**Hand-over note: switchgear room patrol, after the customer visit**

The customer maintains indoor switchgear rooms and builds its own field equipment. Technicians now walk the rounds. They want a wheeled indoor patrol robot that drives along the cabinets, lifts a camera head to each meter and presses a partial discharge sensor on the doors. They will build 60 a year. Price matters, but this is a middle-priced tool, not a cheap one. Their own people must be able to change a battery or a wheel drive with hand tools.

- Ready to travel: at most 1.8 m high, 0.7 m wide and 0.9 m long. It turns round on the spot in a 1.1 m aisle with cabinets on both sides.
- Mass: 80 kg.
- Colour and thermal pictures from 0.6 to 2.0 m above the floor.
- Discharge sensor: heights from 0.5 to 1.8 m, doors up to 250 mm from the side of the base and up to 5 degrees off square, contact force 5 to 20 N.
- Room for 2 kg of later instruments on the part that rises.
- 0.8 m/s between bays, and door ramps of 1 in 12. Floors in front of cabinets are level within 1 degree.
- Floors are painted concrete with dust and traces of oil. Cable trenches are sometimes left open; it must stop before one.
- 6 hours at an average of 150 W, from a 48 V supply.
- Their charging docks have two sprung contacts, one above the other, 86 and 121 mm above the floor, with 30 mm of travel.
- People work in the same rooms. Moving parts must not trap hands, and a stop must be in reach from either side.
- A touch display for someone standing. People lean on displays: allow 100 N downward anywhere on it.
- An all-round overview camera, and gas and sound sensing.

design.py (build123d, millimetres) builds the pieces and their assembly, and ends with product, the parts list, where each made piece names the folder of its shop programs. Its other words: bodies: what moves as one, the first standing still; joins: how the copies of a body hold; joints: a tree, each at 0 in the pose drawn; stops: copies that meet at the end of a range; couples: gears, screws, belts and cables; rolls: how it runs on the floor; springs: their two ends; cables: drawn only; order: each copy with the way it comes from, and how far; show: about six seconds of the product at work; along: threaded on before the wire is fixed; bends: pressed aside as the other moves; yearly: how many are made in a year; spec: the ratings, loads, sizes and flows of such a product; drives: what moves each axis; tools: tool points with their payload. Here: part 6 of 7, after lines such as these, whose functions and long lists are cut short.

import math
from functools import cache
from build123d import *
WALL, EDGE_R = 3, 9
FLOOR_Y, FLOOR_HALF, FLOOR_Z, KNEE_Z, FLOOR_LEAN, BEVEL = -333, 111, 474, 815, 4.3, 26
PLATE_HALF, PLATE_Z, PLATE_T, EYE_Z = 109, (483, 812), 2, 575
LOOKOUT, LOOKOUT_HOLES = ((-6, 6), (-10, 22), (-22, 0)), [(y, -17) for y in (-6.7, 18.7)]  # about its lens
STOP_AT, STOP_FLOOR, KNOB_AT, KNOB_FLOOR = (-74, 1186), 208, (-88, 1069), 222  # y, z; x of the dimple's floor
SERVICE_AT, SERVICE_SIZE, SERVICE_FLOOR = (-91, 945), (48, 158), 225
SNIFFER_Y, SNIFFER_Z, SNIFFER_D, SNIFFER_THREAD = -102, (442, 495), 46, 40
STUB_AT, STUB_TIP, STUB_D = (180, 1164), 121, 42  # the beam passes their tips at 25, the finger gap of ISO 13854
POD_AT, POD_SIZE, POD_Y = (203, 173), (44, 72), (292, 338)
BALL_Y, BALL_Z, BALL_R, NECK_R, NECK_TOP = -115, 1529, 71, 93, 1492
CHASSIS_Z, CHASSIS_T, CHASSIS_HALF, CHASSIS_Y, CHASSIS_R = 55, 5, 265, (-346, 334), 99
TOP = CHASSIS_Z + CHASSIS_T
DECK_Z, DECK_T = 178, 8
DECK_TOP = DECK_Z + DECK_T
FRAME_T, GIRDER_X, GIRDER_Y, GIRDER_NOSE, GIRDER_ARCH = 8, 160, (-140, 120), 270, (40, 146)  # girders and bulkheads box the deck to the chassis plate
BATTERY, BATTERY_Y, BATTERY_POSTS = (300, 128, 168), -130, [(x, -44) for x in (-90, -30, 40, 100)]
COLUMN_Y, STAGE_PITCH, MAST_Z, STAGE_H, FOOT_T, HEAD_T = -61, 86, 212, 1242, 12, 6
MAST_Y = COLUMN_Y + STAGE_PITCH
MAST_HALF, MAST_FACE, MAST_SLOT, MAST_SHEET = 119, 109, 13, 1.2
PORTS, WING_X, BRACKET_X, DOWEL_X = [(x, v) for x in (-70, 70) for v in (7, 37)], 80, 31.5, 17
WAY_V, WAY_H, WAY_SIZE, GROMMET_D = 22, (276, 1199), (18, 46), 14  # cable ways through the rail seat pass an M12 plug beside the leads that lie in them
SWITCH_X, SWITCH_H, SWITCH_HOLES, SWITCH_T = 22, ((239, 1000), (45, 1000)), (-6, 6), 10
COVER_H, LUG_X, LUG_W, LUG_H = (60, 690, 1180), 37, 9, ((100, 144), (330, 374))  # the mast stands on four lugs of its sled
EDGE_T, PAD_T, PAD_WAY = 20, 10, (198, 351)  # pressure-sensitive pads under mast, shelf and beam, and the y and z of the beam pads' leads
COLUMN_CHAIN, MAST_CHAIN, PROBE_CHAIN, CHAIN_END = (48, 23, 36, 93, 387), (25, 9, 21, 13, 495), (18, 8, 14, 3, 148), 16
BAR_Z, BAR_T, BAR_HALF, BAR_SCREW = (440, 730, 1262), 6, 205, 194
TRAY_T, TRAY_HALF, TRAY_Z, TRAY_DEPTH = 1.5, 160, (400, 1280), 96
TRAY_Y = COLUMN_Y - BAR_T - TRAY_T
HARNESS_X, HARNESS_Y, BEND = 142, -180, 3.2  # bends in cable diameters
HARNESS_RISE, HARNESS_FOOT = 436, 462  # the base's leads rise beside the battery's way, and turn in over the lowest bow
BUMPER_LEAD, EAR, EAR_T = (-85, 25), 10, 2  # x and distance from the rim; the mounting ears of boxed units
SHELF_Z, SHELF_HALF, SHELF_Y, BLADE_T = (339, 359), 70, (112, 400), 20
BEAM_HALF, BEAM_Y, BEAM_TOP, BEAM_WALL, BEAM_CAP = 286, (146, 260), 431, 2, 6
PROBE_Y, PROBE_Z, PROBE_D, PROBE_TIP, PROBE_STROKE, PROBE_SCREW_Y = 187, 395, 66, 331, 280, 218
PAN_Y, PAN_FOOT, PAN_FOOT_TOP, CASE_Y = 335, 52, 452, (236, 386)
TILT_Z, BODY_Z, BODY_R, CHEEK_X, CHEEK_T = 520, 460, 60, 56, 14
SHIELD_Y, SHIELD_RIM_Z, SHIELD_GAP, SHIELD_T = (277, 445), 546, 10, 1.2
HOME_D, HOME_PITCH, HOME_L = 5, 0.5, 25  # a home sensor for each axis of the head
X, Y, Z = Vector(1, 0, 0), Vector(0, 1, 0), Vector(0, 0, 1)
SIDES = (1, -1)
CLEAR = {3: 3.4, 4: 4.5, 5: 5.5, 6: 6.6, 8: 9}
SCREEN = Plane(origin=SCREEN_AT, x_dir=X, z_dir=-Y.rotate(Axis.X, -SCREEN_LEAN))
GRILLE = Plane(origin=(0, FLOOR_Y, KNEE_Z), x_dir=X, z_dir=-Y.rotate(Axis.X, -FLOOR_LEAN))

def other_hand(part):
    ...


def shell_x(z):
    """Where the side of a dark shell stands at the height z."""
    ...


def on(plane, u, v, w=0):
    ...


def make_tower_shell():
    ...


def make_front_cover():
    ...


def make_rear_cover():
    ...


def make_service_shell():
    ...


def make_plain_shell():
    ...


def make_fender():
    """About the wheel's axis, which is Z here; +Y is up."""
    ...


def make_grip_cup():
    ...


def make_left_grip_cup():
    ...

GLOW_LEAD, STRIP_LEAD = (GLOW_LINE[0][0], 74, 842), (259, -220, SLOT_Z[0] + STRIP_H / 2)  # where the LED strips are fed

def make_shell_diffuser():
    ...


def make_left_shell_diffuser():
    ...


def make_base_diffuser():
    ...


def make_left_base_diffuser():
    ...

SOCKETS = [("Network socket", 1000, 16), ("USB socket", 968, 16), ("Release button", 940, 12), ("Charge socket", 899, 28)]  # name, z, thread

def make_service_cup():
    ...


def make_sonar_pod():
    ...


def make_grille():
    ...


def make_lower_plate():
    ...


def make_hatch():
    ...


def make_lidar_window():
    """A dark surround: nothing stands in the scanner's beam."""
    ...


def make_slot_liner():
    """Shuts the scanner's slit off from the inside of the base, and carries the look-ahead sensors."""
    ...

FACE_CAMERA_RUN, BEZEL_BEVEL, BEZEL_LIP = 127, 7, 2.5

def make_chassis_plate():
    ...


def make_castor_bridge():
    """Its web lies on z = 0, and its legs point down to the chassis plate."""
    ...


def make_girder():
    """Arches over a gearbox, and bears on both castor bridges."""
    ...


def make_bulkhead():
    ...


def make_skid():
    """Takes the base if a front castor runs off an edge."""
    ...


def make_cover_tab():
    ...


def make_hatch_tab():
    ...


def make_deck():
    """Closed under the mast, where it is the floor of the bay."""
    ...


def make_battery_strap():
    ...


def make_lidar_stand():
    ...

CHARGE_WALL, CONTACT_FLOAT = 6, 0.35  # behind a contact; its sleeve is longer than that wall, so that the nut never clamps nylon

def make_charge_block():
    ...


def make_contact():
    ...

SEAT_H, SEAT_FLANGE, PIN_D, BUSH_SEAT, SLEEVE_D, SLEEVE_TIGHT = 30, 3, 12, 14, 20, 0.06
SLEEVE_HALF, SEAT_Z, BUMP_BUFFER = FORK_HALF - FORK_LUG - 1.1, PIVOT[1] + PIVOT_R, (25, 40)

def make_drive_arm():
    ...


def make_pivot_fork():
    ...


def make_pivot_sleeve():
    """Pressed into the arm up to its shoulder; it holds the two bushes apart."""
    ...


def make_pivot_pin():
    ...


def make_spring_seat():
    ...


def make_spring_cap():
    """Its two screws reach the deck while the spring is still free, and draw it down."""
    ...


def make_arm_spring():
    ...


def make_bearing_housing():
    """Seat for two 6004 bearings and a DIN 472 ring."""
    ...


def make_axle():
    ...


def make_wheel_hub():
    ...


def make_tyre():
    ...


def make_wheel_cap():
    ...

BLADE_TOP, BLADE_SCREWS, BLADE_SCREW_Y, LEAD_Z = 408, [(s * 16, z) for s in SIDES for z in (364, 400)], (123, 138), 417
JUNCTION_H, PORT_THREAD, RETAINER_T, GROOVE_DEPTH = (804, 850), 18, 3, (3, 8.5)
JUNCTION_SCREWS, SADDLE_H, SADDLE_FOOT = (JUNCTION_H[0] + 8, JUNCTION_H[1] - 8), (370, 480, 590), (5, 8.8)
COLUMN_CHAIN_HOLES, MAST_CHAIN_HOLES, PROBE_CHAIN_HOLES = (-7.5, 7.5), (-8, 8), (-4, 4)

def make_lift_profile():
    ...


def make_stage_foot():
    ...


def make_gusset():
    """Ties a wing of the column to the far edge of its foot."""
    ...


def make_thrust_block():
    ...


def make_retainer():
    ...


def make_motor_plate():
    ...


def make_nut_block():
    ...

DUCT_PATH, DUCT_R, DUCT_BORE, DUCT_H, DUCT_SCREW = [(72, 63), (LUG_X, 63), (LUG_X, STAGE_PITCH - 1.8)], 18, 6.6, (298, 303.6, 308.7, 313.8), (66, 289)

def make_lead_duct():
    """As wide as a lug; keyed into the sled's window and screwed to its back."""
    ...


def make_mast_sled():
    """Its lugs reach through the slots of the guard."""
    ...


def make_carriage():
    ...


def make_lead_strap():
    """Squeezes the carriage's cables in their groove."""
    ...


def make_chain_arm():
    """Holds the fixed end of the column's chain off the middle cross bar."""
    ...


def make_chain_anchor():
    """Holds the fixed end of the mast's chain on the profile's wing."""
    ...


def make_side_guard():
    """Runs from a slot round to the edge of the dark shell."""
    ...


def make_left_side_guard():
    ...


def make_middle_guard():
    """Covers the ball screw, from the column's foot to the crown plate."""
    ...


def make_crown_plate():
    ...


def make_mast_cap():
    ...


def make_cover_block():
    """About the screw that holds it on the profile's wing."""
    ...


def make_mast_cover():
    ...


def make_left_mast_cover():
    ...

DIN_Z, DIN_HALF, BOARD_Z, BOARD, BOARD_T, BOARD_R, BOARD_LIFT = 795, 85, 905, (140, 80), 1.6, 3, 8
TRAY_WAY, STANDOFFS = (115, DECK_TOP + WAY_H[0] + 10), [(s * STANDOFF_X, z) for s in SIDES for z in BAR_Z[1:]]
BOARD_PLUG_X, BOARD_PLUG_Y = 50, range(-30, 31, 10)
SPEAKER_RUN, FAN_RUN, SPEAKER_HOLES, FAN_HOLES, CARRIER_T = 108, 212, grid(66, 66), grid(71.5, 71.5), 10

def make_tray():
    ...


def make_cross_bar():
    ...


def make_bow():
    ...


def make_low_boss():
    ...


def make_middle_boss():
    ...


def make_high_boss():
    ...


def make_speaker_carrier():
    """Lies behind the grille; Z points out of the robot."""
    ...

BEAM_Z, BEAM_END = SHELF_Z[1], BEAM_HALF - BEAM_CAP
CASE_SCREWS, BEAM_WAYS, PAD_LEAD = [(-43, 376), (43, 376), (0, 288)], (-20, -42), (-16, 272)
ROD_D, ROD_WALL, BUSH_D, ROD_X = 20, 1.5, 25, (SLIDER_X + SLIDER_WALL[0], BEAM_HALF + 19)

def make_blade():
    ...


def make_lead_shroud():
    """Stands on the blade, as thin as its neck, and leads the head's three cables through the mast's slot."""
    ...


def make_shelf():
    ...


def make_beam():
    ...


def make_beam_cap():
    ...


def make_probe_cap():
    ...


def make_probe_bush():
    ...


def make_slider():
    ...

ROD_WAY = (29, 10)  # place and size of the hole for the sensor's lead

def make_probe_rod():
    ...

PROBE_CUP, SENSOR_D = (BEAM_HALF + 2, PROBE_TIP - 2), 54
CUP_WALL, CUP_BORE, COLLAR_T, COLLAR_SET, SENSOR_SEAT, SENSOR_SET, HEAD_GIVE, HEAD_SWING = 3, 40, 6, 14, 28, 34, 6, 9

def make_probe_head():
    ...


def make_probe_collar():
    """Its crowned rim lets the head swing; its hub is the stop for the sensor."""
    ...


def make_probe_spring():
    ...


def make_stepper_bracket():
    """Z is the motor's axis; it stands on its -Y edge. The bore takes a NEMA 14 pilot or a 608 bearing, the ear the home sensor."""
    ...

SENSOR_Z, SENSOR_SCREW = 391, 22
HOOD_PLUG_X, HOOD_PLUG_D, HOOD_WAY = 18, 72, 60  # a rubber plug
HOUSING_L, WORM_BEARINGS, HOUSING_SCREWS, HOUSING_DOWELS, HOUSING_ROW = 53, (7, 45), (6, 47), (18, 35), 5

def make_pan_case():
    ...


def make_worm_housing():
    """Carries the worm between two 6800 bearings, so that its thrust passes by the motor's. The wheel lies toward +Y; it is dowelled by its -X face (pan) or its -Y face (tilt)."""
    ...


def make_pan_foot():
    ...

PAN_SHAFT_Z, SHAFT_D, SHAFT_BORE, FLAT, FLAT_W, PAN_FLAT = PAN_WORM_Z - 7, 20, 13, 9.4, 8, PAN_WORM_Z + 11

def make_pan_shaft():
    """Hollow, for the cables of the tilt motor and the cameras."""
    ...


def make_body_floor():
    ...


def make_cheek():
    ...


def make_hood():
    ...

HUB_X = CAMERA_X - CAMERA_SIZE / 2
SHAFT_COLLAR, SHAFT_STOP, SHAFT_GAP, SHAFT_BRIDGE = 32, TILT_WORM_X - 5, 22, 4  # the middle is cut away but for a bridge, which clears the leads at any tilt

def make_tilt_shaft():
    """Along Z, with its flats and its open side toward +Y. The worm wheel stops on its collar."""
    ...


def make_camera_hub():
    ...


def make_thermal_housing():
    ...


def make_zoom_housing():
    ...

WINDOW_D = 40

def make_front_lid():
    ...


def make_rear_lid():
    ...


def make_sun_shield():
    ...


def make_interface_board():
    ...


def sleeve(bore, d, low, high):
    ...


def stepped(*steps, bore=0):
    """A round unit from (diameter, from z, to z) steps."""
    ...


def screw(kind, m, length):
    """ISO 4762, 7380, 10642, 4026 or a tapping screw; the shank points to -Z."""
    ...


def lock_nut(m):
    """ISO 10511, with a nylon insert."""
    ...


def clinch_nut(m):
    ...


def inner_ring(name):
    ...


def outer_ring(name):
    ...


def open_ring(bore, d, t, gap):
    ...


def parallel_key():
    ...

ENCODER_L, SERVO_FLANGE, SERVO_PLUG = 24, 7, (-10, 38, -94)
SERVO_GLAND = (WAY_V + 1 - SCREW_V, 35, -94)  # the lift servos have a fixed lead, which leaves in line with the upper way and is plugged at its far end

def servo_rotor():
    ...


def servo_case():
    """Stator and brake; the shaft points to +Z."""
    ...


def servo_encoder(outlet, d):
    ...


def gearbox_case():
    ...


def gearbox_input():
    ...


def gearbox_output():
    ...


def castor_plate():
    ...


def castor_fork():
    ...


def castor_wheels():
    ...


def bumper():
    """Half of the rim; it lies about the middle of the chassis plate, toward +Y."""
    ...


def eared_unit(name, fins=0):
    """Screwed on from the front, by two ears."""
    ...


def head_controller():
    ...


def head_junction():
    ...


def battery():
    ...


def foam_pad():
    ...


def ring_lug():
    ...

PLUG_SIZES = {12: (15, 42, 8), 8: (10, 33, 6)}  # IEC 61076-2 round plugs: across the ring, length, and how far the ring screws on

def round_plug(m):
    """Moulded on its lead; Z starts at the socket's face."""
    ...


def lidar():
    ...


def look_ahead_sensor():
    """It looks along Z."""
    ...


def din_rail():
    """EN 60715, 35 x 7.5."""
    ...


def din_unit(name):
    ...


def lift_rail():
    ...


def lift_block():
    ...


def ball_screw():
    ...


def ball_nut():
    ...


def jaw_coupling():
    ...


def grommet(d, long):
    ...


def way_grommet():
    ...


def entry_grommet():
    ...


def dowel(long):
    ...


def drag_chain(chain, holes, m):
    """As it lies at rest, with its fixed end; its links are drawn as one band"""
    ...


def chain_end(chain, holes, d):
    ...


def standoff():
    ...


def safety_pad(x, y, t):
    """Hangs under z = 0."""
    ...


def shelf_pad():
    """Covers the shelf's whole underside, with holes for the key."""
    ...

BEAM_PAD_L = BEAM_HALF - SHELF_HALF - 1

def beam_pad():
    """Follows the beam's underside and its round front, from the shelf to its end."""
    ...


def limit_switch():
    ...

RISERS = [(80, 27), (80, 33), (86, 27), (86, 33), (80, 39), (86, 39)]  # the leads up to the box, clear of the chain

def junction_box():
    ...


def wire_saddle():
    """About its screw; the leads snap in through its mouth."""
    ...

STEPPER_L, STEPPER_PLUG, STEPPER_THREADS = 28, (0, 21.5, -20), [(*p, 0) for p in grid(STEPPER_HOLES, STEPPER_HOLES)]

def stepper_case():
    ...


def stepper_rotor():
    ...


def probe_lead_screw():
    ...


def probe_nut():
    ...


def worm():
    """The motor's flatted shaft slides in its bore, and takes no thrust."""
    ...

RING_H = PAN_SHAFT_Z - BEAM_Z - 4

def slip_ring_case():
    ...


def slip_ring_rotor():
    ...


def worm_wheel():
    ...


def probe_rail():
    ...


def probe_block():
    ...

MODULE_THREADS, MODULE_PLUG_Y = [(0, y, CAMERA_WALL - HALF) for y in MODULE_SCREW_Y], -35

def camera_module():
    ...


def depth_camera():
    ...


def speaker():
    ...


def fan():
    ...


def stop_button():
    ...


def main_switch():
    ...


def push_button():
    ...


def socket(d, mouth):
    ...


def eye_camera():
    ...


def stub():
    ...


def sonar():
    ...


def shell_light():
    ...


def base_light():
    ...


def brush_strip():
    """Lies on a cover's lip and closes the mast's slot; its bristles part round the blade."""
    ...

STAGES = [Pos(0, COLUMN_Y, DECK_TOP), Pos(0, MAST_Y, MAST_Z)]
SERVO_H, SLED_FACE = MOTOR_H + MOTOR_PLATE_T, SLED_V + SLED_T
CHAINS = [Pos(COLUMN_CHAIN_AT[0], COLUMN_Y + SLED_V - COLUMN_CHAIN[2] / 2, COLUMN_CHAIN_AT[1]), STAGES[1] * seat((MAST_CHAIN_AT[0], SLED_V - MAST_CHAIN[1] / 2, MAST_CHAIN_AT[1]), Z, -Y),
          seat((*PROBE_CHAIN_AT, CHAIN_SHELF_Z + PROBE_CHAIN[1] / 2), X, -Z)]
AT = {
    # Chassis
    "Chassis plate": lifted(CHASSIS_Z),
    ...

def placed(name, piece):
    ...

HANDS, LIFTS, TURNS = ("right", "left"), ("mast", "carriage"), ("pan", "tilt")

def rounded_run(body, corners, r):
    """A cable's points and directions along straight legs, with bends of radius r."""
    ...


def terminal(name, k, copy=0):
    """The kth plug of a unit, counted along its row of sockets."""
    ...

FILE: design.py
# Supply and signals
# 48 V, 24 Ah, 40 A peak: battery > main fuse on its strap > contactor > terminal block > two wheel and two lift drives (15 A peak each, with brake outputs) and both converters, each by its own fuse.
#   Coil, 0.1 A: contactor's input stud > control fuse 2 A > main switch > A1; A2 > the terminal block's 0 V bar > battery minus.
#   The dock's contacts and the charge socket (58 V, 10 A) each have a diode and a fuse of their own before the battery's charge port: neither the battery nor the cable charger makes the contacts live.
# 24 V, 8 A > fuse block, six ways of 2 A; the thinnest core behind it bears 3 A. Its ways feed the interface board (0.6 A: lights, fan, sonars, gas sensors; its plug to the relay only reads a contact),
#   the router (0.5 A, dome camera by PoE), the brake battery, the safety relay with scanners, floor sensors and inclinometer (0.7 A), and through both chains the head controller
#   (0.8 A: home sensors, and 12 V for the head's cameras and the discharge sensor) and, by the relay's contacts, the pan, tilt and probe steppers (1.5 A).
# 12 V, 10 A: computer, which feeds the display, face and eye cameras, pickups, speaker and USB socket.
# 24 V, 1 A, from the brake battery: while the release button is held it opens both wheel brakes, also with the main battery flat or switched off.
# Stop circuit, in two channels: stop buttons, bumpers, both scanners' OSSDs, six drop sensors, two look-ahead sensors and the pads under mast, shelf and beam. The relay orders a ramp of 1.5 m/s2
#   (stop category 1), then takes the torque off all four servo drives, whose brakes close; it cuts the steppers' supply, which runs in its own lead through both chains, at once.
#   A pad makes the lift rise 50 before it stops. The start button resets the relay; a pressed bumper or a floor sensor leaves creeping away from it free.
# Speeds: 1 m/s only screen first with the lift down, behind a scanner field of 0.6 m and while both look-ahead sensors see floor (the stop takes 333, and 100 to react, of their 480);
#   0.3 m/s head first, on ramps, in tight turns or beside trenches (60 to stop, of the drop sensors' 100), 0.2 m/s with the lift up; none unless the probe's home sensor sees it in.
# Slopes: the lift goes up on level floor only. Past 2 degrees either way the inclinometer opens two channels of the relay: the lift may then only sink,
#   and the wheels stand until both stages' drives report their lower limit switches to the relay.
# Lowering: over the last 500 one stage moves at a time, at 40 mm/s and with 150 N at most, so that it stops within 3 of a pad's 7; it waits while the rear scanner sees anything over the rear cover.
# Each servo's cable holds phases, brake and encoder. CAN and the stop channels run from drive to drive; the limit switches go to their stage's drive.
# All that crosses the pan axis goes through the slip ring to the head junction. Leads with M12 plugs pass the ways before the split grommets go in, and are laid into the opened chains and the duct;
#   those in the head end in board plugs 10 wide.
def cables():
    laid, lanes = [], {s: [] for s in SIDES}
    red, black, orange, grey, blue = "red rubber", "black rubber", "orange rubber", "grey rubber", "blue rubber"

    def lay(d, finish, *legs):
        """Each leg is a body and its corners, and in a chain the chain's radius."""
        laid.append({"d": d, "finish": finish, "through": [p for body, corners, *r in legs for p in rounded_run(body, corners, *r or [BEND * d])]})

    def fixed(d, finish, *corners):
        lay(d, finish, ("chassis", corners))

    def harness(d, finish, side, start, end, *moving):
        """By the first free lane of the harness on that side. An end under the tray rises to it; any other comes out along -Y."""
        ends = [[Vector(p) for p in e] if isinstance(e, list) else [Vector(e)] for e in (start, end)]
        heights = [max(e[-1].Z, HARNESS_FOOT) for e in ends]
        low, high = min(heights) - d, max(heights) + d
        x, y = side * HARNESS_X, next(y for y in range(HARNESS_Y, FLOOR_Y, -1) if all(abs(y - v) > (d + e) / 2 or high < a or b < low for v, e, a, b in lanes[side]))
        lanes[side].append((y, d, low, high))
        first, last = (e + [(e[-1].X, y, z)] * (e[-1].Z == z) + [(x, y, z)] for e, z in zip(ends, heights))
        lay(d, finish, ("chassis", first + last[::-1]), *moving)

    def jumper(d, finish, a, b):
        y = min(a.Y, b.Y) - BEND * d - 4
        fixed(d, finish, a, (a.X, y, a.Z), (b.X, y, b.Z), b)

    def below(s, k, corners, cross):
        """From the tail of the base: to the height of its lane, over or through the girder at y = cross, and forward along the girder's outside."""
        x, y, z = s * (GIRDER_X + 9 + k % 3 * 7), -172 - k // 3 * 9, DECK_Z - 24 - k // 3 * 8
        return [*corners, (*tuple(corners[-1])[:2], z), (x, cross, z), (x, y, z), (x, y, HARNESS_RISE)]

    def ahead(s, k, *corners):
        """From the nose of the base, round the battery's way out."""
        last = Vector(corners[-1])
        x, y = s * (GIRDER_X + 9 + k * 7), last.Y if k == 0 else -206 - k * 9
        return [*corners, (x, y, last.Z), (x, y, HARNESS_RISE)]

    def wheel_plug(s, k, lane):
        p = terminal("Wheel drive", k, SIDES.index(s))
        return below(s, lane, [p], p.Y)

    def post(k):
        x, y, z = BATTERY_POSTS[k][0], BATTERY_Y + BATTERY_POSTS[k][1], TOP + BATTERY[2] + 12
        return [(x, y, z), (x, y, z + 57)]

    def from_battery(d, finish, start, end, y):
        """It hangs free, and is swung aside when the battery comes out."""
        fixed(d, finish, *start, (end.X, y, TRAY_Z[0] + 20), (end.X, y, end.Z), end)

    def in_chain(body, k, across):
        """From a chain's fixed end round its bend, so far from its middle."""
        r, _, _, moving, long = (COLUMN_CHAIN, MAST_CHAIN, PROBE_CHAIN)[k]
        return body, [(CHAINS[k] * Pos(x, across, z)).position for x, z in ((2 * r, long), (2 * r, -r), (0, -r), (0, moving))], r

    board = lambda s, k: (AT["Interface board"][0] * Pos(s * BOARD_PLUG_X, BOARD_PLUG_Y[k], BOARD_T)).position
    plug = lambda name, at, copy=0: (AT[name][copy] * Pos(at)).position
    plug_end = lambda name, m, copy: plug(name, (0, 0, PLUG_SIZES[m][1] - PLUG_SIZES[m][2]), copy)
    power, contactor, fused, relay, computer, router, diode, backup, head, turret = (lambda k, name=name: terminal(name, k) for name in (
        "Terminal block", "Contactor", "Fuse block", "Safety relay", "Computer", "Router", "Charge diode", "Brake battery", "Head controller", "Head junction"))
    column_drive, mast_drive = (lambda k, copy=copy: terminal("Lift drive", k, copy) for copy in (1, 0))

    # Lift: each stage's motor and upper switch leave by its upper way, the lower switch by its lower
    column, mast = ((lambda x, v, h, stage=stage: stage.position + Vector(x, v, h)) for stage in STAGES)
    large, small = (lambda k: plug_end("Junction plug", 12, k)), (lambda k: plug_end("Small junction plug", 8, k))
    riser = lambda k, end: [mast(*RISERS[k], SADDLE_H[0] - 20), mast(*RISERS[k], COVER_H[1] + 10), end - Z * 12, end]
    low, high = WAY_H[0] - 16, WAY_H[1] - 13
    for k, at in enumerate((column, mast)):
        gland = plug("Lift servo encoder", SERVO_GLAND, k)
        upper, lower = ([at(SWITCH_X + 9, 9, h + 8), at(41, 9, h + 8)] for h in SWITCH_H[k][::-1])
        upper += [at(41, 9, high - 70), at(41, WAY_V, high - 30), at(41, WAY_V, high)]
        if at is column:
            out, way = gland + X * 55, TRAY_WAY[1] - DECK_TOP
            harness(7, orange, 1, column_drive(4), [gland, out, out - Y * 63, out - Vector(0, 103, 40)])
            harness(3, grey, 1, column_drive(5), upper + [at(99, WAY_V, high), at(99, -50, high), at(99, -90, high - 50)])
            harness(3, grey, 1, column_drive(6), lower + [at(41, WAY_V, way), at(TRAY_WAY[0], WAY_V, way)])
        else:
            lay(7, orange, ("mast", [gland, gland + X * 66, large(4) + Z * 220, large(4)]))
            lay(3, grey, ("mast", upper + [at(90, WAY_V, high), at(90, WAY_V, high - 90), small(2) + Z * 60, small(2)]))
            lay(3, grey, ("mast", lower + [at(41, 9, low - 70), at(41, WAY_V, low - 30), at(41, WAY_V, low), at(80, WAY_V, low), at(80, 45, low), at(80, 45, low + 50)] + riser(4, small(0))))
    lay(3, grey, ("mast", [mast(94, 43, 0), mast(94, 43, 30), mast(86, 45, 70), mast(86, 45, low + 50)] + riser(5, small(1))))  # the mast's pad
    # The column's chain: through the sled's duct into the mast, at once out by its lower way, and up the saddles to the junction box
    for k, (d, finish, source) in enumerate(((6, orange, mast_drive(2)), (5, blue, router(5)), (5, red, fused(4)), (5, grey, relay(13)))):
        chain, h, lane = in_chain("chassis", 0, 10 - 6.7 * k), DUCT_H[k], 3 - k
        top, tail, way = chain[1][0] + Z * CHAIN_END, chain[1][-1], STAGE_PITCH + WAY_V
        harness(d, finish, 1, source, [top, top + Z * (41 - 7 * k)], chain,
                ("mast", [tail + Z * CHAIN_END, (tail.X, tail.Y, DECK_TOP + h), column(DUCT_PATH[0][0] + 4, DUCT_PATH[0][1], h), column(*DUCT_PATH[1], h), column(LUG_X, way, h), column(RISERS[lane][0], way, h)]
                 + riser(lane, large(lane)), DUCT_R))
    harness(4, black, 1, computer(4), (0, FLOOR_Y + 38, EYE_Z))
    # Power
    fuse = [[p, p + Z * 25] for p in (terminal("Main fuse", k) for k in (0, 1))]
    fixed(7, red, *post(0), *fuse[0][::-1])
    from_battery(7, red, fuse[1], contactor(0), -165)
    harness(7, red, -1, contactor(2), power(0))
    harness(7, black, -1, post(1), power(1))
    for k, load in enumerate((terminal("Converter 24 V", 0), terminal("Converter 12 V", 0), mast_drive(0), column_drive(0), wheel_plug(-1, 3, 6), wheel_plug(1, 3, 6))):
        harness(6, orange, -1 if k < 5 else 1, power(2 + k), load)
    jumper(4, "green rubber", power(9), Vector(WING_X, TRAY_Y - 2.2, BAR_Z[1]))  # bonds the frame, under a tray screw
    # The contactor's coil: from its input stud by the control fuse and the main switch to A1, and from A2 to 0 V
    harness(7, red, 1, contactor(1), terminal("Control fuse", 0))
    for source, back in ((terminal("Control fuse", 1), 36), (contactor(3), 29)):
        harness(4, red, 1, source, (KNOB_FLOOR - back, KNOB_AT[0] - 11, KNOB_AT[1]))
    harness(4, black, 1, contactor(4), power(8))
    # 24 V, by the fuse block
    jumper(5, red, terminal("Converter 24 V", 1), fused(0))
    for k, load in ((1, backup(0)), (2, board(-1, 0)), (3, router(0))):
        harness(4, red, -1, fused(k), load)
    for k in (0, 1):
        jumper(4, red, fused(5 + k), relay(18 + k))  # the relay with its sensors; the steppers, through the relay's contacts
    harness(5, red, -1, terminal("Converter 12 V", 1), computer(0))
    for k, finish in enumerate((black, red)):
        lug = plug("Contact lug", (20, 0, 2.5), k)
        harness(4, finish, 1, below(1, (4, 1)[k], [lug, lug + X * 13, lug + Vector(13, -26 - 14 * k, 0)], 240), diode(3 + k))
        from_battery(4, finish, post(3 - k), diode(k), -130 - 15 * k)
    # Stop circuit, CAN and panel controls
    harness(4, grey, -1, board(-1, 1), relay(6))
    harness(4, grey, -1, relay(0), column_drive(1))
    harness(4, grey, 1, board(1, 0), column_drive(2))
    jumper(4, grey, column_drive(3), mast_drive(3))
    harness(4, grey, -1, mast_drive(1), wheel_plug(-1, 2, 3))
    harness(4, grey, 1, backup(2), wheel_plug(1, 2, 3))
    left, right = (terminal("Wheel drive", 1, copy) for copy in (1, 0))
    fixed(4, grey, left, left + Z * 20, right + Z * 20, right)
    x, front, rear = BUMPER_LEAD[0], CHASSIS_Y[0] + BUMPER_LEAD[1], CHASSIS_Y[1] - BUMPER_LEAD[1]
    harness(3, grey, -1, relay(1), ahead(-1, 1, (x, CHASSIS_Y[0] + 5, 51.5), (x, front, 51.5), (x, front, 150)))
    harness(3, grey, -1, relay(2), below(-1, 1, [(x, CHASSIS_Y[1] - 5, 51.5), (x, rear, 51.5)], 240))
    for source, back in ((board(-1, 2), 36), (relay(3), 29)):
        harness(4, grey, -1, source, (back - KNOB_FLOOR, KNOB_AT[0] - 11, KNOB_AT[1]))
    for (_, z, d), thick, finish, source in zip(SOCKETS, (5, 4, 4, 6), (blue, black, grey, orange), (router(1), computer(9), backup(1), diode(2))):
        harness(thick, finish, 1, source, (SERVICE_FLOOR - 19, SERVICE_AT[0] - d / 2, z))
    for k, s in enumerate(SIDES):
        harness(4, grey, s, relay(4 + k), (s * (STOP_FLOOR - 34), STOP_AT[0] - 11, STOP_AT[1]))
        nose, tail, flank = (plug("Drop sensor", (0, 0, 34), k + e) for e in (0, 2, 4))
        harness(3, grey, s, relay(9 + k), ahead(s, 2, nose, (nose.X, nose.Y, 142)))
        harness(3, grey, s, relay(11 + k), below(s, 5, [tail], 250))
        harness(3, grey, s, relay(14 + k), below(s, 7, [flank], 150))
        back, turn = (plug("Look-ahead sensor", (0, 6, LOOKOUT[2][0] - d), k) for d in (0, 18))
        harness(4, grey, s, relay(16 + k), [back, turn, (s * 192, turn.Y, turn.Z), (s * 192, turn.Y, HARNESS_RISE)])
        nose, tail = plug_end("Lidar plug", 12, k), plug_end("Lidar plug", 12, 3 - k)
        finish, sources = ((grey, (relay(7), relay(8))), (blue, (router(3), router(4))))[k]
        harness(5, finish, s, sources[0], ahead(s, 0, nose))
        way = below(s, 0, [tail, tail + X * s * 21], 104)
        harness(5, finish, s, sources[1], way[:3] + [(s * 120, 104, way[3][2])] + way[3:])
        harness(3, black, s, computer(1 + k), (s * STUB_AT[0], STUB_TIP - 76, STUB_AT[1]))
        x, y, z = GLOW_LEAD
        harness(3, black, s, board(s, 3), [(s * x, y, z), (s * x, y - 24, z), (s * 182, y - 44, z)])
        x, y, z = STRIP_LEAD
        harness(3, black, s, board(s, 4), [(s * x, y, z), (s * 200, y, z), (s * 200, y, HARNESS_RISE)])
        way = below(s, 2, [(s * POD_AT[0], POD_Y[1] - 26, POD_AT[1]), (s * POD_AT[0], 270, POD_AT[1])], 225)
        harness(3, black, s, board(s, 5), way[:2] + way[3:])
        low, high = (Vector(s * (shell_x(z) - 21), SNIFFER_Y, z) for z in SNIFFER_Z)
        harness(3, black, s, board(s, 6), [high + Z * 5, high + Vector(-s * 36, 0, 5)])
        fixed(3, black, low, low - X * s * 16, high - Vector(s * 16, 0, 8), high - Z * 8)
        drive, servo = terminal("Wheel drive", 0, k), plug("Wheel servo encoder", SERVO_PLUG, k)
        lay(7, orange, ("chassis", [drive, drive + Z * 57, (servo.X, 20, drive.Z + 57)]), (f"{HANDS[k]} arm", [servo + Z * 4, servo]))
    # Data, sound and air
    harness(5, blue, 1, computer(8), router(2))
    harness(4, black, 1, computer(3), board(1, 1))
    ball = router(6)
    fixed(5, blue, ball, (ball.X, -135, ball.Z), (0, -135, 1300), (0, BALL_Y, 1380), (0, BALL_Y, NECK_TOP))
    harness(6, black, -1, computer(5), [on(SCREEN, -5, 0, -18.5), on(SCREEN, -5, 0, -80)])
    harness(3, black, 1, computer(6), [on(SCREEN, 6, FACE_CAMERA_RUN - 7, -25), on(SCREEN, 6, 100, -36), on(SCREEN, 6, 0, -36), on(SCREEN, 6, 0, -80)])
    harness(3, black, -1, computer(7), on(GRILLE, 0, SPEAKER_RUN, -WALL - CARRIER_T - 34))
    harness(3, black, 1, board(1, 2), on(GRILLE, 0, FAN_RUN, -WALL - CARRIER_T - 15))
    # The slope interlock: supply and two channels
    harness(4, grey, -1, relay(20), terminal("Inclinometer", 0))
    # The mast's chain: supply, Ethernet and stop lead, along the carriage's groove and across the beam to the controller
    for k, finish in enumerate((red, blue, grey)):
        chain, start, end, z, v = in_chain("mast", 1, 3.7 * (k - 1)), small(3 + k), head(2 * k), LEAD_Z + 3.5 * (k - 1), WAY_V + 4.5 * (k - 1)
        top, tail, (lane, deep) = chain[1][0] + Z * CHAIN_END, chain[1][-1], (MAST_Y + SLED_FACE - d + 1.6 for d in GROOVE_DEPTH)
        turn = start + Z * 14
        lay(3.2, finish, ("mast", [start, turn, (70, MAST_Y + v, turn.Z), mast(70, v, COVER_H[1] - 22 + 5 * k), top + Z * (14 + 5 * k), top]), chain,
            ("carriage", [tail + Z * CHAIN_END, tail + Z * 32, (tail.X, lane, LEAD_Z - 22), (tail.X, lane, z), (38, lane, z), (16, deep, z), (0, deep, z), (0, 165, z),
                          (BEAM_WAYS[0], 225, z - 1), (BEAM_WAYS[0], 268, z - 2), (end.X, end.Y, z - 2), end]))
    # Shelf and probe
    way, over = BEAM_WAYS[1], lambda k, z: [head(k), (head(k).X, head(k).Y, z)]
    motor, sensor = plug("Probe motor", STEPPER_PLUG), plug("Home sensor", (0, 0, -HOME_L), 2)
    lay(3, black, ("carriage", over(1, 415) + [(way - 3, 268, 415), (way - 3, PROBE_SCREW_Y, 415), (motor.X, PROBE_SCREW_Y, 415), motor]))
    lay(2.4, black, ("carriage", over(3, 413) + [(way + 1, 268, 413), (way + 1, sensor.Y, 419), (sensor.X - 12, sensor.Y, 419), sensor - X * 12, sensor]))
    chain, hole = in_chain("carriage", 2, 0), ROD_X[0] + ROD_WAY[0]
    top, tail, wall = chain[1][0] + X * CHAIN_END, chain[1][-1] + X * CHAIN_END, BEAM_Y[0] + 7.5
    lay(2.4, black, ("carriage", over(5, 419) + [(way + 2, 268, 419), (way + 2, 250, 419), (way + 2, 228, 424), (20, 175, 424), (20, wall, 424), (20, wall, top.Z + 4), (0, wall + 2, top.Z + 4), top + X * 12, top]), chain,
        ("probe", [tail, (hole, tail.Y, tail.Z), (hole, PROBE_Y, PROBE_Z), (ROD_X[1] - 20, PROBE_Y, PROBE_Z)]), ("probe head", [plug("Discharge sensor", (0, 0, z)) for z in (-6, -4)]))
    lay(3, grey, ("carriage", over(7, 399) + [(*PAD_LEAD, 399), (*PAD_LEAD, SHELF_Z[0])]))
    for s in SIDES:  # the beam's pads are looped in at the shelf's
        lay(3, grey, ("carriage", [(s * (BEAM_HALF - BEAM_PAD_L), *PAD_WAY), (s * 30, *PAD_WAY), (s * 30, PAD_WAY[0], SHELF_Z[0])]))
    lay(3.5, black, ("carriage", over(10, 397) + [(0, 368, 397), (0, 368, SENSOR_Z - 20), (0, CASE_Y[1], SENSOR_Z - 20)]))
    # Pan and tilt
    motor, sensor = plug("Stepper stator", STEPPER_PLUG), plug("Home sensor", (0, 0, -HOME_L))
    lay(3, black, ("carriage", over(9, 403) + [(-12, 306, 403), (-12, 306, 374), (14, 304, 374), (motor.X, motor.Y, 374), motor]))
    lay(2.4, black, ("carriage", over(11, 408) + [(sensor.X, sensor.Y, 408), sensor]))
    for k, finish in ((6, blue), (8, black)):
        lay(3, finish, ("carriage", over(k, 395) + [Vector(0, PAN_Y, 395) + Vector(head(k).X, head(k).Y - PAN_Y).normalized() * 11]))
    rotor, motor, sensor = BEAM_Z + RING_H + 12, plug("Stepper stator", STEPPER_PLUG, 1), plug("Home sensor", (0, 0, -HOME_L), 1)
    above = lambda k, z: [turret(k), (turret(k).X, turret(k).Y, z)]
    lay(6, grey, ("pan", above(2, turret(2).Z + 18) + [(0, PAN_Y, turret(2).Z + 18), (0, PAN_Y, rotor)], 18))
    lay(3, black, ("pan", above(4, motor.Z + 12) + [motor + Z * 12, motor]))
    lay(2.4, black, ("pan", above(0, TILT_Z - 30) + [sensor + Vector(17, 0, -16), sensor + X * 17, sensor]))
    # The cameras' leads drop from a loop into the tilt shaft's open middle and enter it on its axis, so that tilting only twists them
    for k, s in enumerate(SIDES):
        socket, x, loop = plug(("Thermal camera", "Zoom camera")[k], (0, MODULE_PLUG_Y, 0)), s * (HUB_X + 13), TILT_Z + 40 + 3 * s
        lay(3.5, blue, ("pan", above(2 + s, loop) + [(s * 8, PAN_Y, loop), (s * 8, PAN_Y, TILT_Z), (s * (SHAFT_GAP - 2), PAN_Y, TILT_Z)]),
            ("tilt", [(s * SHAFT_GAP, PAN_Y, TILT_Z), (x, PAN_Y, TILT_Z), (x, socket.Y - 12, TILT_Z), socket - Y * 12, socket]))
    return laid


if __name__ == "__main__":
    assembly = Compound(children=[
        *placed("Chassis plate", make_chassis_plate()),  # Chassis plate
        *placed("Castor bridge", make_castor_bridge()),  # Castor bridge
        *placed("Girder", make_girder()),  # Girder
        *placed("Bulkhead", make_bulkhead()),  # Bulkhead
        *placed("Cover tab", make_cover_tab()),  # Cover tab
        *placed("Hatch tab", make_hatch_tab()),  # Hatch tab
        *placed("Castor plate", castor_plate()),  # Castor plate
        *placed("Castor fork", castor_fork()),  # Castor fork
        *placed("Castor wheel", castor_wheels()),  # Castor wheel
        *placed("Castor nut", lock_nut(6)),  # Castor nut
        *placed("Castor screw", screw("ISO7380", 6, 16)),  # Castor screw
        *placed("Bumper", bumper()),  # Bumper
        *placed("Skid", make_skid()),  # Skid
        *placed("Skid screw", screw("ISO4762", 4, 12)),  # Skid screw
        *placed("Drop sensor", stepped((24, -8, 0), (18, 0, 28), (10, 28, 34))),  # Drop sensor
        *placed("Drop sensor nut", sleeve(18, 24, 0, 5)),  # Drop sensor nut
        *placed("Deck", make_deck()),  # Deck
        *placed("Deck screw", screw("ISO7380", 5, 20)),  # Deck screw
        *placed("Battery", battery()),  # Battery
        *placed("Battery strap", make_battery_strap()),  # Battery strap
        *placed("Battery pad", foam_pad()),  # Battery pad
        *placed("Strap screw", screw("ISO7380", 5, 10)),  # Strap screw
        *placed("Main fuse", eared_unit("Main fuse")),  # Main fuse
        *placed("Fuse nut", clinch_nut(4)),  # Fuse nut
        *placed("Fuse screw", screw("ISO7380", 4, 6)),  # Fuse screw
        *placed("Wheel drive", eared_unit("Wheel drive", 3)),  # Wheel drive
        *placed("Drive screw", screw("ISO7380", 4, 8)),  # Drive screw
        *placed("Lidar stand", make_lidar_stand()),  # Lidar stand
        *placed("Stand nut", clinch_nut(4)),  # Stand nut
        *placed("Stand screw", screw("ISO7380", 4, 8)),  # Stand screw
        *placed("Lidar", lidar()),  # Lidar
        *placed("Lidar plug", round_plug(12)),  # Lidar plug
        *placed("Front lidar screw", screw("ISO7380", 4, 10)),  # Front lidar screw
        *placed("Rear lidar screw", screw("ISO7380", 4, 16)),  # Rear lidar screw
        *placed("Charge block", make_charge_block()),  # Charge block
        *placed("Charge block screw", screw("TAPPING", 4.2, 16)),  # Charge block screw
        *placed("Contact", make_contact()),  # Contact
        *placed("Contact screw", screw("ISO10642", 4, 20)),  # Contact screw
        *placed("Contact sleeve", stepped((8, 0, 8), (14, CHARGE_WALL + CONTACT_FLOAT, 8), bore=4.2)),  # Contact sleeve
        *placed("Contact lug", ring_lug()),  # Contact lug
        *placed("Contact washer", sleeve(4.3, 9, 0, 0.5)),  # Contact washer
        *placed("Contact nut", lock_nut(4)),  # Contact nut
        *placed("Pivot fork", make_pivot_fork()),  # Pivot fork
        *placed("Fork screw", screw("ISO7380", 5, 16)),  # Fork screw
        *placed("Pivot pin", make_pivot_pin()),  # Pivot pin
        *placed("Pivot clip", open_ring(9, 18.5, 1.1, 7.6)),  # Pivot clip
        *placed("Droop buffer", stepped((12, 0, 12), (4, -6, 0))),  # Droop buffer
        *placed("Bump buffer", stepped((BUMP_BUFFER[0], 0, BUMP_BUFFER[1]), (5, -8, 0))),  # Bump buffer
        *placed("Drive arm", make_drive_arm()),  # Drive arm
        *placed("Pivot sleeve", make_pivot_sleeve()),  # Pivot sleeve
        *placed("Pivot bush", stepped((20, 0, 1), (BUSH_SEAT + 0.04, -11, 0), bore=12.03)),  # Pivot bush
        *placed("Spring seat", make_spring_seat()),  # Spring seat
        *placed("Upper spring seat", make_spring_seat()),  # Upper spring seat
        *placed("Seat screw", screw("ISO4762", 5, 45)),  # Seat screw
        *placed("Upper seat screw", screw("ISO7380", 5, 20)),  # Upper seat screw
        *placed("Arm spring", make_arm_spring()),  # Arm spring
        *placed("Spring cap", make_spring_cap()),  # Spring cap
        *placed("Spring cap screw", screw("ISO7380", 6, 25)),  # Spring cap screw
        *placed("Gearbox case", gearbox_case()),  # Gearbox case
        *placed("Gearbox input", gearbox_input()),  # Gearbox input
        *placed("Gearbox output", gearbox_output()),  # Gearbox output
        *placed("Wheel servo stator", servo_case()),  # Wheel servo stator
        *placed("Wheel servo encoder", servo_encoder(SERVO_PLUG, 13)),  # Wheel servo encoder
        *placed("Wheel servo rotor", servo_rotor()),  # Wheel servo rotor
        *placed("Wheel servo screw", screw("ISO4762", 5, 16)),  # Wheel servo screw
        *placed("Bearing housing", make_bearing_housing()),  # Bearing housing
        *placed("Housing screw", screw("ISO4762", 5, 30)),  # Housing screw
        *placed("Wheel bearing inner", inner_ring("6004")),  # Wheel bearing inner
        *placed("Wheel bearing outer", outer_ring("6004")),  # Wheel bearing outer
        *placed("Bearing clip", open_ring(37, 44.5, 1.75, 9)),  # Bearing clip
        *placed("Axle", make_axle()),  # Axle
        *placed("Hub key", parallel_key()),  # Hub key
        *placed("Wheel hub", make_wheel_hub()),  # Wheel hub
        *placed("Tyre", make_tyre()),  # Tyre
        *placed("Hub washer", sleeve(6.4, 24, 0, 2)),  # Hub washer
        *placed("Hub screw", screw("ISO7380", 6, 12)),  # Hub screw
        *placed("Wheel cap", make_wheel_cap()),  # Wheel cap
        *placed("Cap screw", screw("ISO10642", 3, 16)),  # Cap screw
        *placed("Lift profile", make_lift_profile()),  # Lift profile
        *placed("Stage foot", make_stage_foot()),  # Stage foot
        *placed("Profile screw", screw("ISO4762", 6, 20)),  # Profile screw
        *placed("Column screw", screw("ISO4762", 5, 35)),  # Column screw
        *placed("Rear column screw", screw("ISO4762", 5, 20)),  # Rear column screw
        *placed("Gusset", make_gusset()),  # Gusset
        *placed("Gusset screw", screw("ISO7380", 4, 12)),  # Gusset screw
        *placed("Gusset foot screw", screw("ISO4762", 5, 16)),  # Gusset foot screw
        *placed("Lift rail", lift_rail()),  # Lift rail
        *placed("Rail screw", screw("ISO4762", 4, 14)),  # Rail screw
        *placed("Rail block", lift_block()),  # Rail block
        *placed("Foot bearing inner", inner_ring("6000")),  # Foot bearing inner
        *placed("Foot bearing outer", outer_ring("6000")),  # Foot bearing outer
        *placed("Thrust block", make_thrust_block()),  # Thrust block
        *placed("Thrust bearing inner", inner_ring("7001")),  # Thrust bearing inner
        *placed("Thrust bearing outer", outer_ring("7001")),  # Thrust bearing outer
        *placed("Retainer", make_retainer()),  # Retainer
        *placed("Retainer screw", screw("ISO4762", 4, 10)),  # Retainer screw
        *placed("Ball screw", ball_screw()),  # Ball screw
        *placed("Ball nut", ball_nut()),  # Ball nut
        *placed("Lock nut", stepped((17, 0, 3.5), (21, 3.5, 8), bore=12)),  # Lock nut
        *placed("Coupling", jaw_coupling()),  # Coupling
        *placed("Motor plate", make_motor_plate()),  # Motor plate
        *placed("Bracket dowel", dowel(10)),  # Bracket dowel
        *placed("Thrust block screw", screw("ISO7380", 5, 16)),  # Thrust block screw
        *placed("Motor plate screw", screw("ISO7380", 5, 16)),  # Motor plate screw
        *placed("Lift servo stator", servo_case()),  # Lift servo stator
        *placed("Lift servo encoder", servo_encoder(SERVO_GLAND, 11)),  # Lift servo encoder
        *placed("Lift servo rotor", servo_rotor()),  # Lift servo rotor
        *placed("Lift servo screw", screw("ISO4762", 5, 16)),  # Lift servo screw
        *placed("Nut block", make_nut_block()),  # Nut block
        *placed("Nut screw", screw("ISO4762", 5, 20)),  # Nut screw
        *placed("Low buffer", stepped((12, 0, 12), (4, -6, 0))),  # Low buffer
        *placed("High buffer", stepped((12, 0, 12), (4, -6, 0))),  # High buffer
        *placed("Limit switch", limit_switch()),  # Limit switch
        *placed("Switch nut", clinch_nut(3)),  # Switch nut
        *placed("Switch screw", screw("ISO4762", 3, 12)),  # Switch screw
        *placed("Way grommet", way_grommet()),  # Way grommet
        *placed("Entry grommet", entry_grommet()),  # Entry grommet
        *placed("Mast sled", make_mast_sled()),  # Mast sled
        *placed("Lead duct", make_lead_duct()),  # Lead duct
        *placed("Duct screw", screw("TAPPING", 2.9, 13)),  # Duct screw
        *placed("Carriage", make_carriage()),  # Carriage
        *placed("Lead strap", make_lead_strap()),  # Lead strap
        *placed("Lead strap screw", screw("ISO7380", 3, 8)),  # Lead strap screw
        *placed("Block screw", screw("ISO4762", 4, 10)),  # Block screw
        *placed("Nut block screw", screw("ISO4762", 5, 12)),  # Nut block screw
        *placed("Mast screw", screw("ISO7380", 5, 16)),  # Mast screw
        *placed("Mast dowel", dowel(10)),  # Mast dowel
        *placed("Crown plate", make_crown_plate()),  # Crown plate
        *placed("Crown plate screw", screw("ISO4762", 6, 20)),  # Crown plate screw
        *placed("Mast cap", make_mast_cap()),  # Mast cap
        *placed("Mast cap screw", screw("ISO10642", 6, 20)),  # Mast cap screw
        *placed("Cover block", make_cover_block()),  # Cover block
        *placed("Cover block screw", screw("ISO4762", 4, 16)),  # Cover block screw
        *placed("Mast cover", make_mast_cover()),  # Mast cover
        *placed("Left mast cover", make_left_mast_cover()),  # Left mast cover
        *placed("Mast cover screw", screw("ISO7380", 3, 8)),  # Mast cover screw
        *placed("Brush strip", brush_strip()),  # Brush strip
        *placed("Junction box", junction_box()),  # Junction box
        *placed("Junction screw", screw("ISO4762", 4, 10)),  # Junction screw
        *placed("Junction plug", round_plug(12)),  # Junction plug
        *placed("Small junction plug", round_plug(8)),  # Small junction plug
        *placed("Wire saddle", wire_saddle()),  # Wire saddle
        *placed("Saddle screw", screw("ISO7380", 4, 8)),  # Saddle screw
        *placed("Column chain", drag_chain(COLUMN_CHAIN, COLUMN_CHAIN_HOLES, 4)),  # Column chain
        *placed("Column chain end", chain_end(COLUMN_CHAIN, COLUMN_CHAIN_HOLES, 4)),  # Column chain end
        *placed("Chain arm", make_chain_arm()),  # Chain arm
        *placed("Chain arm screw", screw("ISO7380", 4, 16)),  # Chain arm screw
        *placed("Column chain screw", screw("ISO7380", 4, 20)),  # Column chain screw
        *placed("Sled ear screw", screw("ISO4762", 4, 16)),  # Sled ear screw
        *placed("Mast chain", drag_chain(MAST_CHAIN, MAST_CHAIN_HOLES, 3)),  # Mast chain
        *placed("Mast chain end", chain_end(MAST_CHAIN, MAST_CHAIN_HOLES, 3)),  # Mast chain end
        *placed("Chain anchor", make_chain_anchor()),  # Chain anchor
        *placed("Anchor screw", screw("ISO7380", 4, 8)),  # Anchor screw
        *placed("Mast chain screw", screw("ISO7380", 3, 10)),  # Mast chain screw
        *placed("Carriage ear screw", screw("ISO4762", 3, 12)),  # Carriage ear screw
        *placed("Side guard", make_side_guard()),  # Side guard
        *placed("Left side guard", make_left_side_guard()),  # Left side guard
        *placed("Middle guard", make_middle_guard()),  # Middle guard
        *placed("Guard standoff", standoff()),  # Guard standoff
        *placed("Standoff screw", screw("ISO7380", 4, 16)),  # Standoff screw
        *placed("Guard screw", screw("ISO7380", 4, 8)),  # Guard screw
        *placed("Guard foot screw", screw("ISO7380", 3, 8)),  # Guard foot screw
        *placed("Middle guard screw", screw("ISO7380", 3, 8)),  # Middle guard screw
        *placed("Mast pad", safety_pad((-MAST_HALF, MAST_HALF), (1, MAST_FACE - MAST_Y), EDGE_T)),  # Mast pad
        *placed("Cross bar", make_cross_bar()),  # Cross bar
        *placed("Tray", make_tray()),  # Tray
        *placed("Tray screw", screw("ISO7380", 4, 12)),  # Tray screw
        *placed("Charge diode", eared_unit("Charge diode")),  # Charge diode
        *placed("Brake battery", eared_unit("Brake battery")),  # Brake battery
        *placed("Contactor", eared_unit("Contactor")),  # Contactor
        *placed("Lift drive", eared_unit("Lift drive", 5)),  # Lift drive
        *placed("Converter 24 V", eared_unit("Converter 24 V", 5)),  # Converter 24 V
        *placed("Converter 12 V", eared_unit("Converter 12 V", 5)),  # Converter 12 V
        *placed("Computer", eared_unit("Computer", 10)),  # Computer
        *placed("Router", eared_unit("Router")),  # Router
        *placed("Inclinometer", eared_unit("Inclinometer")),  # Inclinometer
        *placed("Unit screw", screw("ISO7380", 4, 8)),  # Unit screw
        *placed("Unit nut", clinch_nut(4)),  # Unit nut
        *placed("DIN rail", din_rail()),  # DIN rail
        *placed("DIN nut", clinch_nut(4)),  # DIN nut
        *placed("DIN screw", screw("ISO7380", 4, 6)),  # DIN screw
        *placed("Safety relay", din_unit("Safety relay")),  # Safety relay
        *placed("Terminal block", din_unit("Terminal block")),  # Terminal block
        *placed("Fuse block", din_unit("Fuse block")),  # Fuse block
        *placed("Control fuse", din_unit("Control fuse")),  # Control fuse
        *placed("Interface board", make_interface_board()),  # Interface board
        *placed("Board standoff", sleeve(3, 4.2, 0, BOARD_LIFT)),  # Board standoff
        *placed("Board screw", screw("ISO7380", 3, 8)),  # Board screw
        *placed("Bow", make_bow()),  # Bow
        *placed("Bow screw", screw("ISO7380", 4, 6)),  # Bow screw
        *placed("Blade", make_blade()),  # Blade
        *placed("Blade screw", screw("ISO10642", 5, 12)),  # Blade screw
        *placed("Lead shroud", make_lead_shroud()),  # Lead shroud
        *placed("Shroud screw", screw("ISO4762", 3, 8)),  # Shroud screw
        *placed("Shelf", make_shelf()),  # Shelf
        *placed("Shelf screw", screw("ISO4762", 6, 25)),  # Shelf screw
        *placed("Shelf pad", shelf_pad()),  # Shelf pad
        *placed("Beam pad", beam_pad()),  # Beam pad
        *placed("Beam", make_beam()),  # Beam
        *placed("Beam screw", screw("ISO7380", 5, 10)),  # Beam screw
        *placed("Beam cap", make_beam_cap()),  # Beam cap
        *placed("Probe cap", make_probe_cap()),  # Probe cap
        *placed("Beam cap screw", screw("ISO10642", 3, 12)),  # Beam cap screw
        *placed("Beam plug", stepped((17, 0, 1), (GROMMET_D + 0.4, -3, 0))),  # Beam plug
        *placed("Probe bush", make_probe_bush()),  # Probe bush
        *placed("Probe rail", probe_rail()),  # Probe rail
        *placed("Probe block", probe_block()),  # Probe block
        *placed("Slider", make_slider()),  # Slider
        *placed("Slider screw", screw("ISO4762", 3, 8)),  # Slider screw

        *placed("Probe bracket", make_stepper_bracket()),  # Probe bracket
        *placed("Beam floor screw", screw("ISO10642", 3, 10)),  # Beam floor screw
        *placed("Probe motor", stepper_case()),  # Probe motor
        *placed("Probe lead screw", probe_lead_screw()),  # Probe lead screw
        *placed("Probe nut", probe_nut()),  # Probe nut
        *placed("Probe motor screw", screw("ISO7380", 3, 10)),  # Probe motor screw
        *placed("Probe nut screw", screw("ISO4762", 3, 12)),  # Probe nut screw
        *placed("Probe bearing inner", inner_ring("608")),  # Probe bearing inner
        *placed("Probe bearing outer", outer_ring("608")),  # Probe bearing outer
        *placed("Probe rod", make_probe_rod()),  # Probe rod
        *placed("Probe chain", drag_chain(PROBE_CHAIN, PROBE_CHAIN_HOLES, 3)),  # Probe chain
        *placed("Probe chain end", chain_end(PROBE_CHAIN, PROBE_CHAIN_HOLES, CLEAR[3])),  # Probe chain end
        *placed("Probe chain screw", screw("ISO7380", 3, 14)),  # Probe chain screw
        *placed("Home sensor", sleeve(0, HOME_D, -HOME_L, 0)),  # Home sensor
        *placed("Probe head", make_probe_head()),  # Probe head
        *placed("Probe collar", make_probe_collar()),  # Probe collar
        *placed("Collar screw", screw("ISO4026", 3, 5)),  # Collar screw
        *placed("Probe spring", make_probe_spring()),  # Probe spring
        *placed("Sensor screw", screw("ISO4026", 4, 5)),  # Sensor screw
        *placed("Discharge sensor", stepped((SENSOR_D, 0, PROBE_TIP - PROBE_CUP[0] - SENSOR_SEAT), (8, -4, 0))),  # Discharge sensor
        *placed("Head controller", head_controller()),  # Head controller
        *placed("Controller screw", screw("ISO7380", 4, 12)),  # Controller screw
        *placed("Pan case", make_pan_case()),  # Pan case
        *placed("Case screw", screw("ISO4762", 5, 90)),  # Case screw
        *placed("Depth camera", depth_camera()),  # Depth camera
        *placed("Depth camera screw", screw("ISO7380", 4, 10)),  # Depth camera screw
        *placed("Pan foot", make_pan_foot()),  # Pan foot
        *placed("Pan bearing inner", inner_ring("6804")),  # Pan bearing inner
        *placed("Pan bearing outer", outer_ring("6804")),  # Pan bearing outer
        *placed("Pan seal", sleeve(24, 32, 0, 4)),  # Pan seal
        *placed("Pan shaft", make_pan_shaft()),  # Pan shaft
        *placed("Slip ring", slip_ring_case()),  # Slip ring
        *placed("Slip ring rotor", slip_ring_rotor()),  # Slip ring rotor
        *placed("Slip ring screw", screw("ISO7380", 3, 8)),  # Slip ring screw
        *placed("Pan stop pin", dowel(12)),  # Pan stop pin
        *placed("Tilt stop pin", dowel(12)),  # Tilt stop pin
        *placed("Worm housing", make_worm_housing()),  # Worm housing
        *placed("Housing dowel", dowel(10)),  # Housing dowel
        *placed("Worm bearing inner", inner_ring("6800")),  # Worm bearing inner
        *placed("Worm bearing outer", outer_ring("6800")),  # Worm bearing outer
        *placed("Worm spacer", sleeve(16, 18.9, 2, WORM_BEARINGS[0])),  # Worm spacer
        *placed("Pan bracket screw", screw("ISO4762", 4, 20)),  # Pan bracket screw
        *placed("Tilt bracket screw", screw("ISO10642", 4, 14)),  # Tilt bracket screw
        *placed("Stepper stator", stepper_case()),  # Stepper stator
        *placed("Stepper rotor", stepper_rotor()),  # Stepper rotor
        *placed("Stepper screw", screw("ISO7380", 3, 10)),  # Stepper screw
        *placed("Worm", worm()),  # Worm
        *placed("Worm wheel", worm_wheel()),  # Worm wheel
        *placed("Wheel set screw", screw("ISO4026", 4, 6)),  # Wheel set screw
        *placed("Body floor", make_body_floor()),  # Body floor
        *placed("Floor screw", screw("ISO7380", 4, 14)),  # Floor screw
        *placed("Head junction", head_junction()),  # Head junction
        *placed("Head junction screw", screw("ISO7380", 3, 14)),  # Head junction screw
        *placed("Cheek", make_cheek()),  # Cheek
        *placed("Cheek screw", screw("ISO4762", 4, 16)),  # Cheek screw
        *placed("Cheek dowel", dowel(20)),  # Cheek dowel
        *placed("Tilt bearing inner", inner_ring("6804")),  # Tilt bearing inner
        *placed("Tilt bearing outer", outer_ring("6804")),  # Tilt bearing outer
        *placed("Tilt seal", sleeve(24, 32, 0, 4)),  # Tilt seal
        *placed("Hood", make_hood()),  # Hood
        *placed("Hood screw", screw("ISO7380", 3, 8)),  # Hood screw
        *placed("Hood plug", stepped((HOOD_PLUG_D, 0, 3), (HOOD_WAY + 0.4, -3, 0))),  # Hood plug
        *placed("Tilt shaft", make_tilt_shaft()),  # Tilt shaft
        *placed("Lead sleeve", sleeve(4, SHAFT_BORE + 0.3, 0, 10)),  # Lead sleeve
        *placed("Camera hub", make_camera_hub()),  # Camera hub
        *placed("Hub set screw", screw("ISO4026", 4, 12)),  # Hub set screw
        *placed("Camera hub screw", screw("ISO10642", 3, 16)),  # Camera hub screw
        *placed("Grommet", grommet(GROMMET_D, 3)),  # Grommet
        *placed("Thermal housing", make_thermal_housing()),  # Thermal housing
        *placed("Zoom housing", make_zoom_housing()),  # Zoom housing
        *placed("Thermal camera", camera_module()),  # Thermal camera
        *placed("Zoom camera", camera_module()),  # Zoom camera
        *placed("Module screw", screw("ISO7380", 4, 10)),  # Module screw
        *placed("Front lid", make_front_lid()),  # Front lid
        *placed("Rear lid", make_rear_lid()),  # Rear lid
        *placed("Thermal window", sleeve(0, WINDOW_D, 0, 1.5)),  # Thermal window
        *placed("Zoom window", sleeve(0, WINDOW_D, 0, 1.5)),  # Zoom window
        *placed("Lid screw", screw("TAPPING", 2.9, 13)),  # Lid screw
        *placed("Sun shield", make_sun_shield()),  # Sun shield
        *placed("Shield spacer", sleeve(3.2, 8, 0, SHIELD_GAP)),  # Shield spacer
        *placed("Shield screw", screw("TAPPING", 2.9, 22)),  # Shield screw
        *placed("Rear cover", make_rear_cover()),  # Rear cover
        *placed("Sonar pod", make_sonar_pod()),  # Sonar pod
        *placed("Sonar", sonar()),  # Sonar
        *placed("Front cover", make_front_cover()),  # Front cover
        *placed("Lidar window", make_lidar_window()),  # Lidar window
        *placed("Slot liner", make_slot_liner()),  # Slot liner
        *placed("Look-ahead sensor", look_ahead_sensor()),  # Look-ahead sensor
        *placed("Look-ahead screw", screw("TAPPING", 2.9, 22)),  # Look-ahead screw
        *placed("Base diffuser", make_base_diffuser()),  # Base diffuser
        *placed("Left base diffuser", make_left_base_diffuser()),  # Left base diffuser
        *placed("Base light", base_light()),  # Base light
        *placed("Left base light", other_hand(base_light())),  # Left base light
        *placed("Fender", make_fender()),  # Fender
        *placed("Fender insert", sleeve(4, 5, -8, 0)),  # Fender insert
        *placed("Fender screw", screw("ISO7380", 4, 12)),  # Fender screw
        *placed("Hatch", make_hatch()),  # Hatch
        *placed("Rear cover screw", screw("ISO7380", 4, 8)),  # Rear cover screw
        *placed("Front cover screw", screw("ISO7380", 4, 8)),  # Front cover screw
        *placed("Hatch screw", screw("ISO7380", 4, 8)),  # Hatch screw
        *placed("Service shell", make_service_shell()),  # Service shell
        *placed("Plain shell", make_plain_shell()),  # Plain shell
        *placed("Low boss", make_low_boss()),  # Low boss
        *placed("Middle boss", make_middle_boss()),  # Middle boss
        *placed("High boss", make_high_boss()),  # High boss
        *placed("Boss insert", sleeve(4, 5, -8, 0)),  # Boss insert
        *placed("Boss screw", screw("ISO7380", 4, 12)),  # Boss screw
        *placed("Grip cup", make_grip_cup()),  # Grip cup
        *placed("Left grip cup", make_left_grip_cup()),  # Left grip cup
        *placed("Shell diffuser", make_shell_diffuser()),  # Shell diffuser
        *placed("Left shell diffuser", make_left_shell_diffuser()),  # Left shell diffuser
        *placed("Shell light", shell_light()),  # Shell light
        *placed("Left shell light", other_hand(shell_light())),  # Left shell light
        *placed("Stop button", stop_button()),  # Stop button
        *placed("Main switch", main_switch()),  # Main switch
        *placed("Start button", push_button()),  # Start button
        *placed("Button nut", sleeve(22, 29, 0, 5)),  # Button nut
        *placed("Gas sensor", stepped((SNIFFER_THREAD, -21, 0), (SNIFFER_D, 0, 1.2))),  # Gas sensor
        *placed("Gas sensor nut", sleeve(SNIFFER_THREAD, 48, 0.05, 6)),  # Gas sensor nut
        *placed("Sound pickup", stub()),  # Sound pickup
        *placed("Service cup", make_service_cup()),  # Service cup
        *placed("Network socket", socket(SOCKETS[0][2], 10)),  # Network socket
        *placed("USB socket", socket(SOCKETS[1][2], 9)),  # USB socket
        *placed("Release button", socket(SOCKETS[2][2], 0)),  # Release button
        *placed("Charge socket", socket(SOCKETS[3][2], 0)),  # Charge socket
        *placed("Socket nut", sleeve(16, 22, 0, 4)),  # Socket nut
        *placed("Release nut", sleeve(12, 18, 0, 4)),  # Release nut
        *placed("Charge nut", sleeve(28, 34, 0, 4)),  # Charge nut
        *placed("Tower shell", make_tower_shell()),  # Tower shell
        *placed("Shell screw", screw("ISO10642", 3, 8)),  # Shell screw
        *placed("Speaker carrier", make_speaker_carrier()),  # Speaker carrier
        *placed("Grille insert", sleeve(3, 4, -6, 0)),  # Grille insert
        *placed("Speaker", speaker()),  # Speaker
        *placed("Speaker screw", screw("TAPPING", 3.5, 13)),  # Speaker screw
        *placed("Fan", fan()),  # Fan
        *placed("Fan screw", screw("TAPPING", 3.5, 22)),  # Fan screw
        *placed("Grille", make_grille()),  # Grille
        *placed("Grille screw", screw("ISO4762", 3, 12)),  # Grille screw
        *placed("Lower plate", make_lower_plate()),  # Lower plate
        *placed("Plate screw", screw("ISO7380", 3, 10)),  # Plate screw
        *placed("Eye camera", eye_camera()),  # Eye camera
        *placed("Eye lens", sleeve(0, 26, 2, 4)),  # Eye lens
